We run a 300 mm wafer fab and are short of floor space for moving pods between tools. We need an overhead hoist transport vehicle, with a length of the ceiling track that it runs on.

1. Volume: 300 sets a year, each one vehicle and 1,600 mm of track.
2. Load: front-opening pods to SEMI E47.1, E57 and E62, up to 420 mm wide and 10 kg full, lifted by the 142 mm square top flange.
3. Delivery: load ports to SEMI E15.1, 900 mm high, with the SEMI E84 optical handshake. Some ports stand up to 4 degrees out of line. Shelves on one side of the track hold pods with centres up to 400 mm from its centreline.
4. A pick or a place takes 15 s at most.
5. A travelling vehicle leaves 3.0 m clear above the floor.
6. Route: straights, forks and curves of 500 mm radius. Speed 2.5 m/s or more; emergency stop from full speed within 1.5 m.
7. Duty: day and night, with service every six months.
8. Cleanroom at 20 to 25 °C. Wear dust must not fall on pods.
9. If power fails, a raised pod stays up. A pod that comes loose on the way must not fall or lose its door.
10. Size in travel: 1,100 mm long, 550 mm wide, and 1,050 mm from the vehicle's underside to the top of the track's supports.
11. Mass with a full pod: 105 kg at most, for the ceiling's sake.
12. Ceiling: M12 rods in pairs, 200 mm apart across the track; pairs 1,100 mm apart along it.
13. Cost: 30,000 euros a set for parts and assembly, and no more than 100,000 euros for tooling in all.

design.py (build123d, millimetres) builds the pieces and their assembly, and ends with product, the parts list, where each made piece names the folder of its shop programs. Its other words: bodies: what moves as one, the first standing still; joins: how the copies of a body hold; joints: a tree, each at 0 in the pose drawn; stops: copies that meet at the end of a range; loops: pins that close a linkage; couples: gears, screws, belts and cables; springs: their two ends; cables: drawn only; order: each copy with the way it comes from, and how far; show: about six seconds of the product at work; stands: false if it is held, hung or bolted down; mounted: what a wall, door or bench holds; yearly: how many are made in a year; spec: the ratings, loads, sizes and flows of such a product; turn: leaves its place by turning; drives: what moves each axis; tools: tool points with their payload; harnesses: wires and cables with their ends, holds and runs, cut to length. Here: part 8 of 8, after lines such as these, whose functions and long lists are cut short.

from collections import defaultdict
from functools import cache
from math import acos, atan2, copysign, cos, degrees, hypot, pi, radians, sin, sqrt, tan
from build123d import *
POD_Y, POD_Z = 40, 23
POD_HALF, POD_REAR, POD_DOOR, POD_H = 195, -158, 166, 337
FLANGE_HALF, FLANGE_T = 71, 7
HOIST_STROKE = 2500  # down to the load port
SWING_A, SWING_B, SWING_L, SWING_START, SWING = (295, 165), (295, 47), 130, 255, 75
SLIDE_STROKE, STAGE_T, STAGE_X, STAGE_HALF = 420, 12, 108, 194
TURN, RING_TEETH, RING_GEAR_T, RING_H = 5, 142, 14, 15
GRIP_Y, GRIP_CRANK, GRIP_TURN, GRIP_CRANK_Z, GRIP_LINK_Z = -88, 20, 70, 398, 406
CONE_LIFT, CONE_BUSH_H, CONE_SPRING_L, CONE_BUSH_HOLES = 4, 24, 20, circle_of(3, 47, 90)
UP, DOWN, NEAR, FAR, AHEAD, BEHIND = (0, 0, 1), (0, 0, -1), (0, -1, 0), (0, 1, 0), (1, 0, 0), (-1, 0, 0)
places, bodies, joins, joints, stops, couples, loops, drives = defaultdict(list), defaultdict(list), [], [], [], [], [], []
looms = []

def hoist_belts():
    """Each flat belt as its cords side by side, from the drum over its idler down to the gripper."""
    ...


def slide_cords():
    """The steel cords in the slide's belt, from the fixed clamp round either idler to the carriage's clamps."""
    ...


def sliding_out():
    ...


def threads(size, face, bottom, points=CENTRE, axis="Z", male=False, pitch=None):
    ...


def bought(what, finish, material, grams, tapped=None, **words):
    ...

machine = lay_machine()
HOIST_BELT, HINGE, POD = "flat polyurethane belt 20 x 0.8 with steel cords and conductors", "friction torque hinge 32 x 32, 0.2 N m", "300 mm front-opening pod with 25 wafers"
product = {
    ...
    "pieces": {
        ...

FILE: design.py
        "Aerial": bought("stub aerial 5 GHz, M4 stud", "#8e8e8e plastic", "PA6", 5, threads(4, 0, -6, male=True)),
        "Pod shell": bought(POD, "#302b20 plastic", "PC", 6150, prop=True),
        "Pod rear plate": bought(POD, "#3d3b35 plastic", "PC", 250, prop=True),
        "Pod door": bought(POD, "#2e2c28 plastic", "PC", 1400, prop=True),
        "Pod base": bought(POD, "black plastic", "PC", 650, prop=True),
        "Pod conveyor rim": bought(POD, "#3f7cab plastic", "PC", 45, prop=True),
        "Pod tag": bought(POD, "#96282c plastic", "PC", 5, prop=True),
    },
    "bodies": bodies,
    "joins": joins,
    "joints": joints,
    "stops": stops,
    "loops": loops,
    "couples": couples,
    "drives": drives,
    "springs": [{"copy": "Cone spring-1", "from": ["cone", [0, POD_Y, POD_Z + POD_H + 1]], "to": ["gripper", [0, POD_Y, POD_Z + POD_H + 1 + CONE_SPRING_L]]}],
    # Supply           Source                                              Rating            Harness
    # Track            ground panel, which stands apart                    8.66 kHz          four feeder cables, on into the next length
    # Bus              four pickups, two power boards, capacitor bank      300 V DC, 5 A     Front and Rear bogie, Bus
    # Control          converter, behind a fuse of 2 A                     24 V DC, 2 x 4 A  Link
    # Gripper          hoist board, behind a fuse and both STO relays      24 V DC, 1 A      Hoist, slip ring, Drum, a belt, Gripper
    #
    # Load or input                          Its drive or input                              Harness
    # Travel motors with brakes, encoders    Servo amplifier-1 and -2, 2.8 A each            Front and Rear bogie
    # Steering motors, their end sensors     Steering driver-1 and -2, 2 A each              Front and Rear bogie
    # Slide motor with encoder               Slide amplifier, 1.1 A                          Slide
    # Mark scanner, distance sensor          Node board, CAN                                 Slide
    # Hoist motor with brake and encoder     Servo amplifier-3, 2.8 A                        Hoist feed, in the cable chain
    # Slide's home sensor                    Hoist board, IN1                                Hoist feed
    # Turn motor, its home sensor            Turn driver, 1.7 A                              Hoist, Turn feed
    # Hoist's buttons, home sensor, slack    Hoist board, IN2 to IN8                         Hoist
    # Look-down sensor                       Hoist board, IN9                                Hoist
    # Grip motor, hand and cone sensors      Gripper board, 0.35 A, IN1 to IN3               Gripper
    # Guard motors, their end sensors        Guard driver-1 and -2, 1.7 A each               Front and Rear guard
    # Stop button, scanner, bumpers          Safety relay: contactor, STO1 and STO2          Safety, both bumpers
    # Reset button, mirror contact           Safety relay                                    Safety
    # Relay's halt and state, status lamp    Node board, IN4, IN5 and OUT1                   Safety
    # Slide-stowed sensors, service socket   Control board, IN1, IN2 and CAN                 Panel
    # Display, remote receiver, pendant      Control board, CAN and IN3                      Console, Pendant
    # Port link, radio                       Control board, SEMI E84 and Ethernet            Port link, Radio data, Radio supply, Aerial
    "harnesses": [loom.harness() for loom in looms],
    "cables": hoist_belts() + slide_cords(),
    "tools": [{"on": "Gripper base-1", "at": [0, POD_Y, POD_Z + POD_H], "payload_kg": 12}],
    "order": machine.steps,
    "show": [
        {"move": {"front guard": SWING, "rear guard": SWING}, "seconds": 0.6},
        {"move": {"travel": 500, "front steering": 180, "rear steering": 180}, "seconds": 1.2},
        {"move": {"front guard": 0, "rear guard": 0}, "seconds": 0.6},
        {"move": {"drums": 720}, "seconds": 0.8},
        {"move": {"drums": 1100, "turn": TURN}, "seconds": 0.5},
        {"move": {"grip": GRIP_TURN}, "seconds": 0.5},
        {"move": {"grip": 0}, "seconds": 0.5},
        {"move": {"drums": 720, "turn": 0}, "seconds": 0.5},
        {"move": {"drums": 0}, "seconds": 0.8},
        *sliding_out(),
    ],
    "stands": False,
    "mounted": ["Yoke-1", "Yoke-2"],
    "spec": {"grams": 113000, "wafer": 300, "volts": 300, "watts": 1500, "range_c": [20, 25],
             "loads": [{"on": f"Hand-{k}", "newtons": 60, "way": DOWN, "at": [end * (FLANGE_HALF - 6), POD_Y, POD_Z + POD_H - FLANGE_T]} for k, end in ((1, 1), (2, -1))],
             "work": [{"drive": "drums", "by": "motor", "out": "hoist", "travel": HOIST_STROKE, "newtons": 160, "rated": 13200},
                      {"drive": "slide", "by": "motor", "out": "reach", "travel": SLIDE_STROKE / 2, "newtons": 130, "rated": 360},
                      {"drive": "grip", "by": "motor", "out": "front hand", "travel": 21, "newtons": 20, "rated": 1000}],
             "mates": [["Pod base-1", "FOUP base", [0, POD_Y, POD_Z], UP], ["Pod door-1", "FOUP door"], ["Hand-1", "FOUP top flange 142"]]},
}
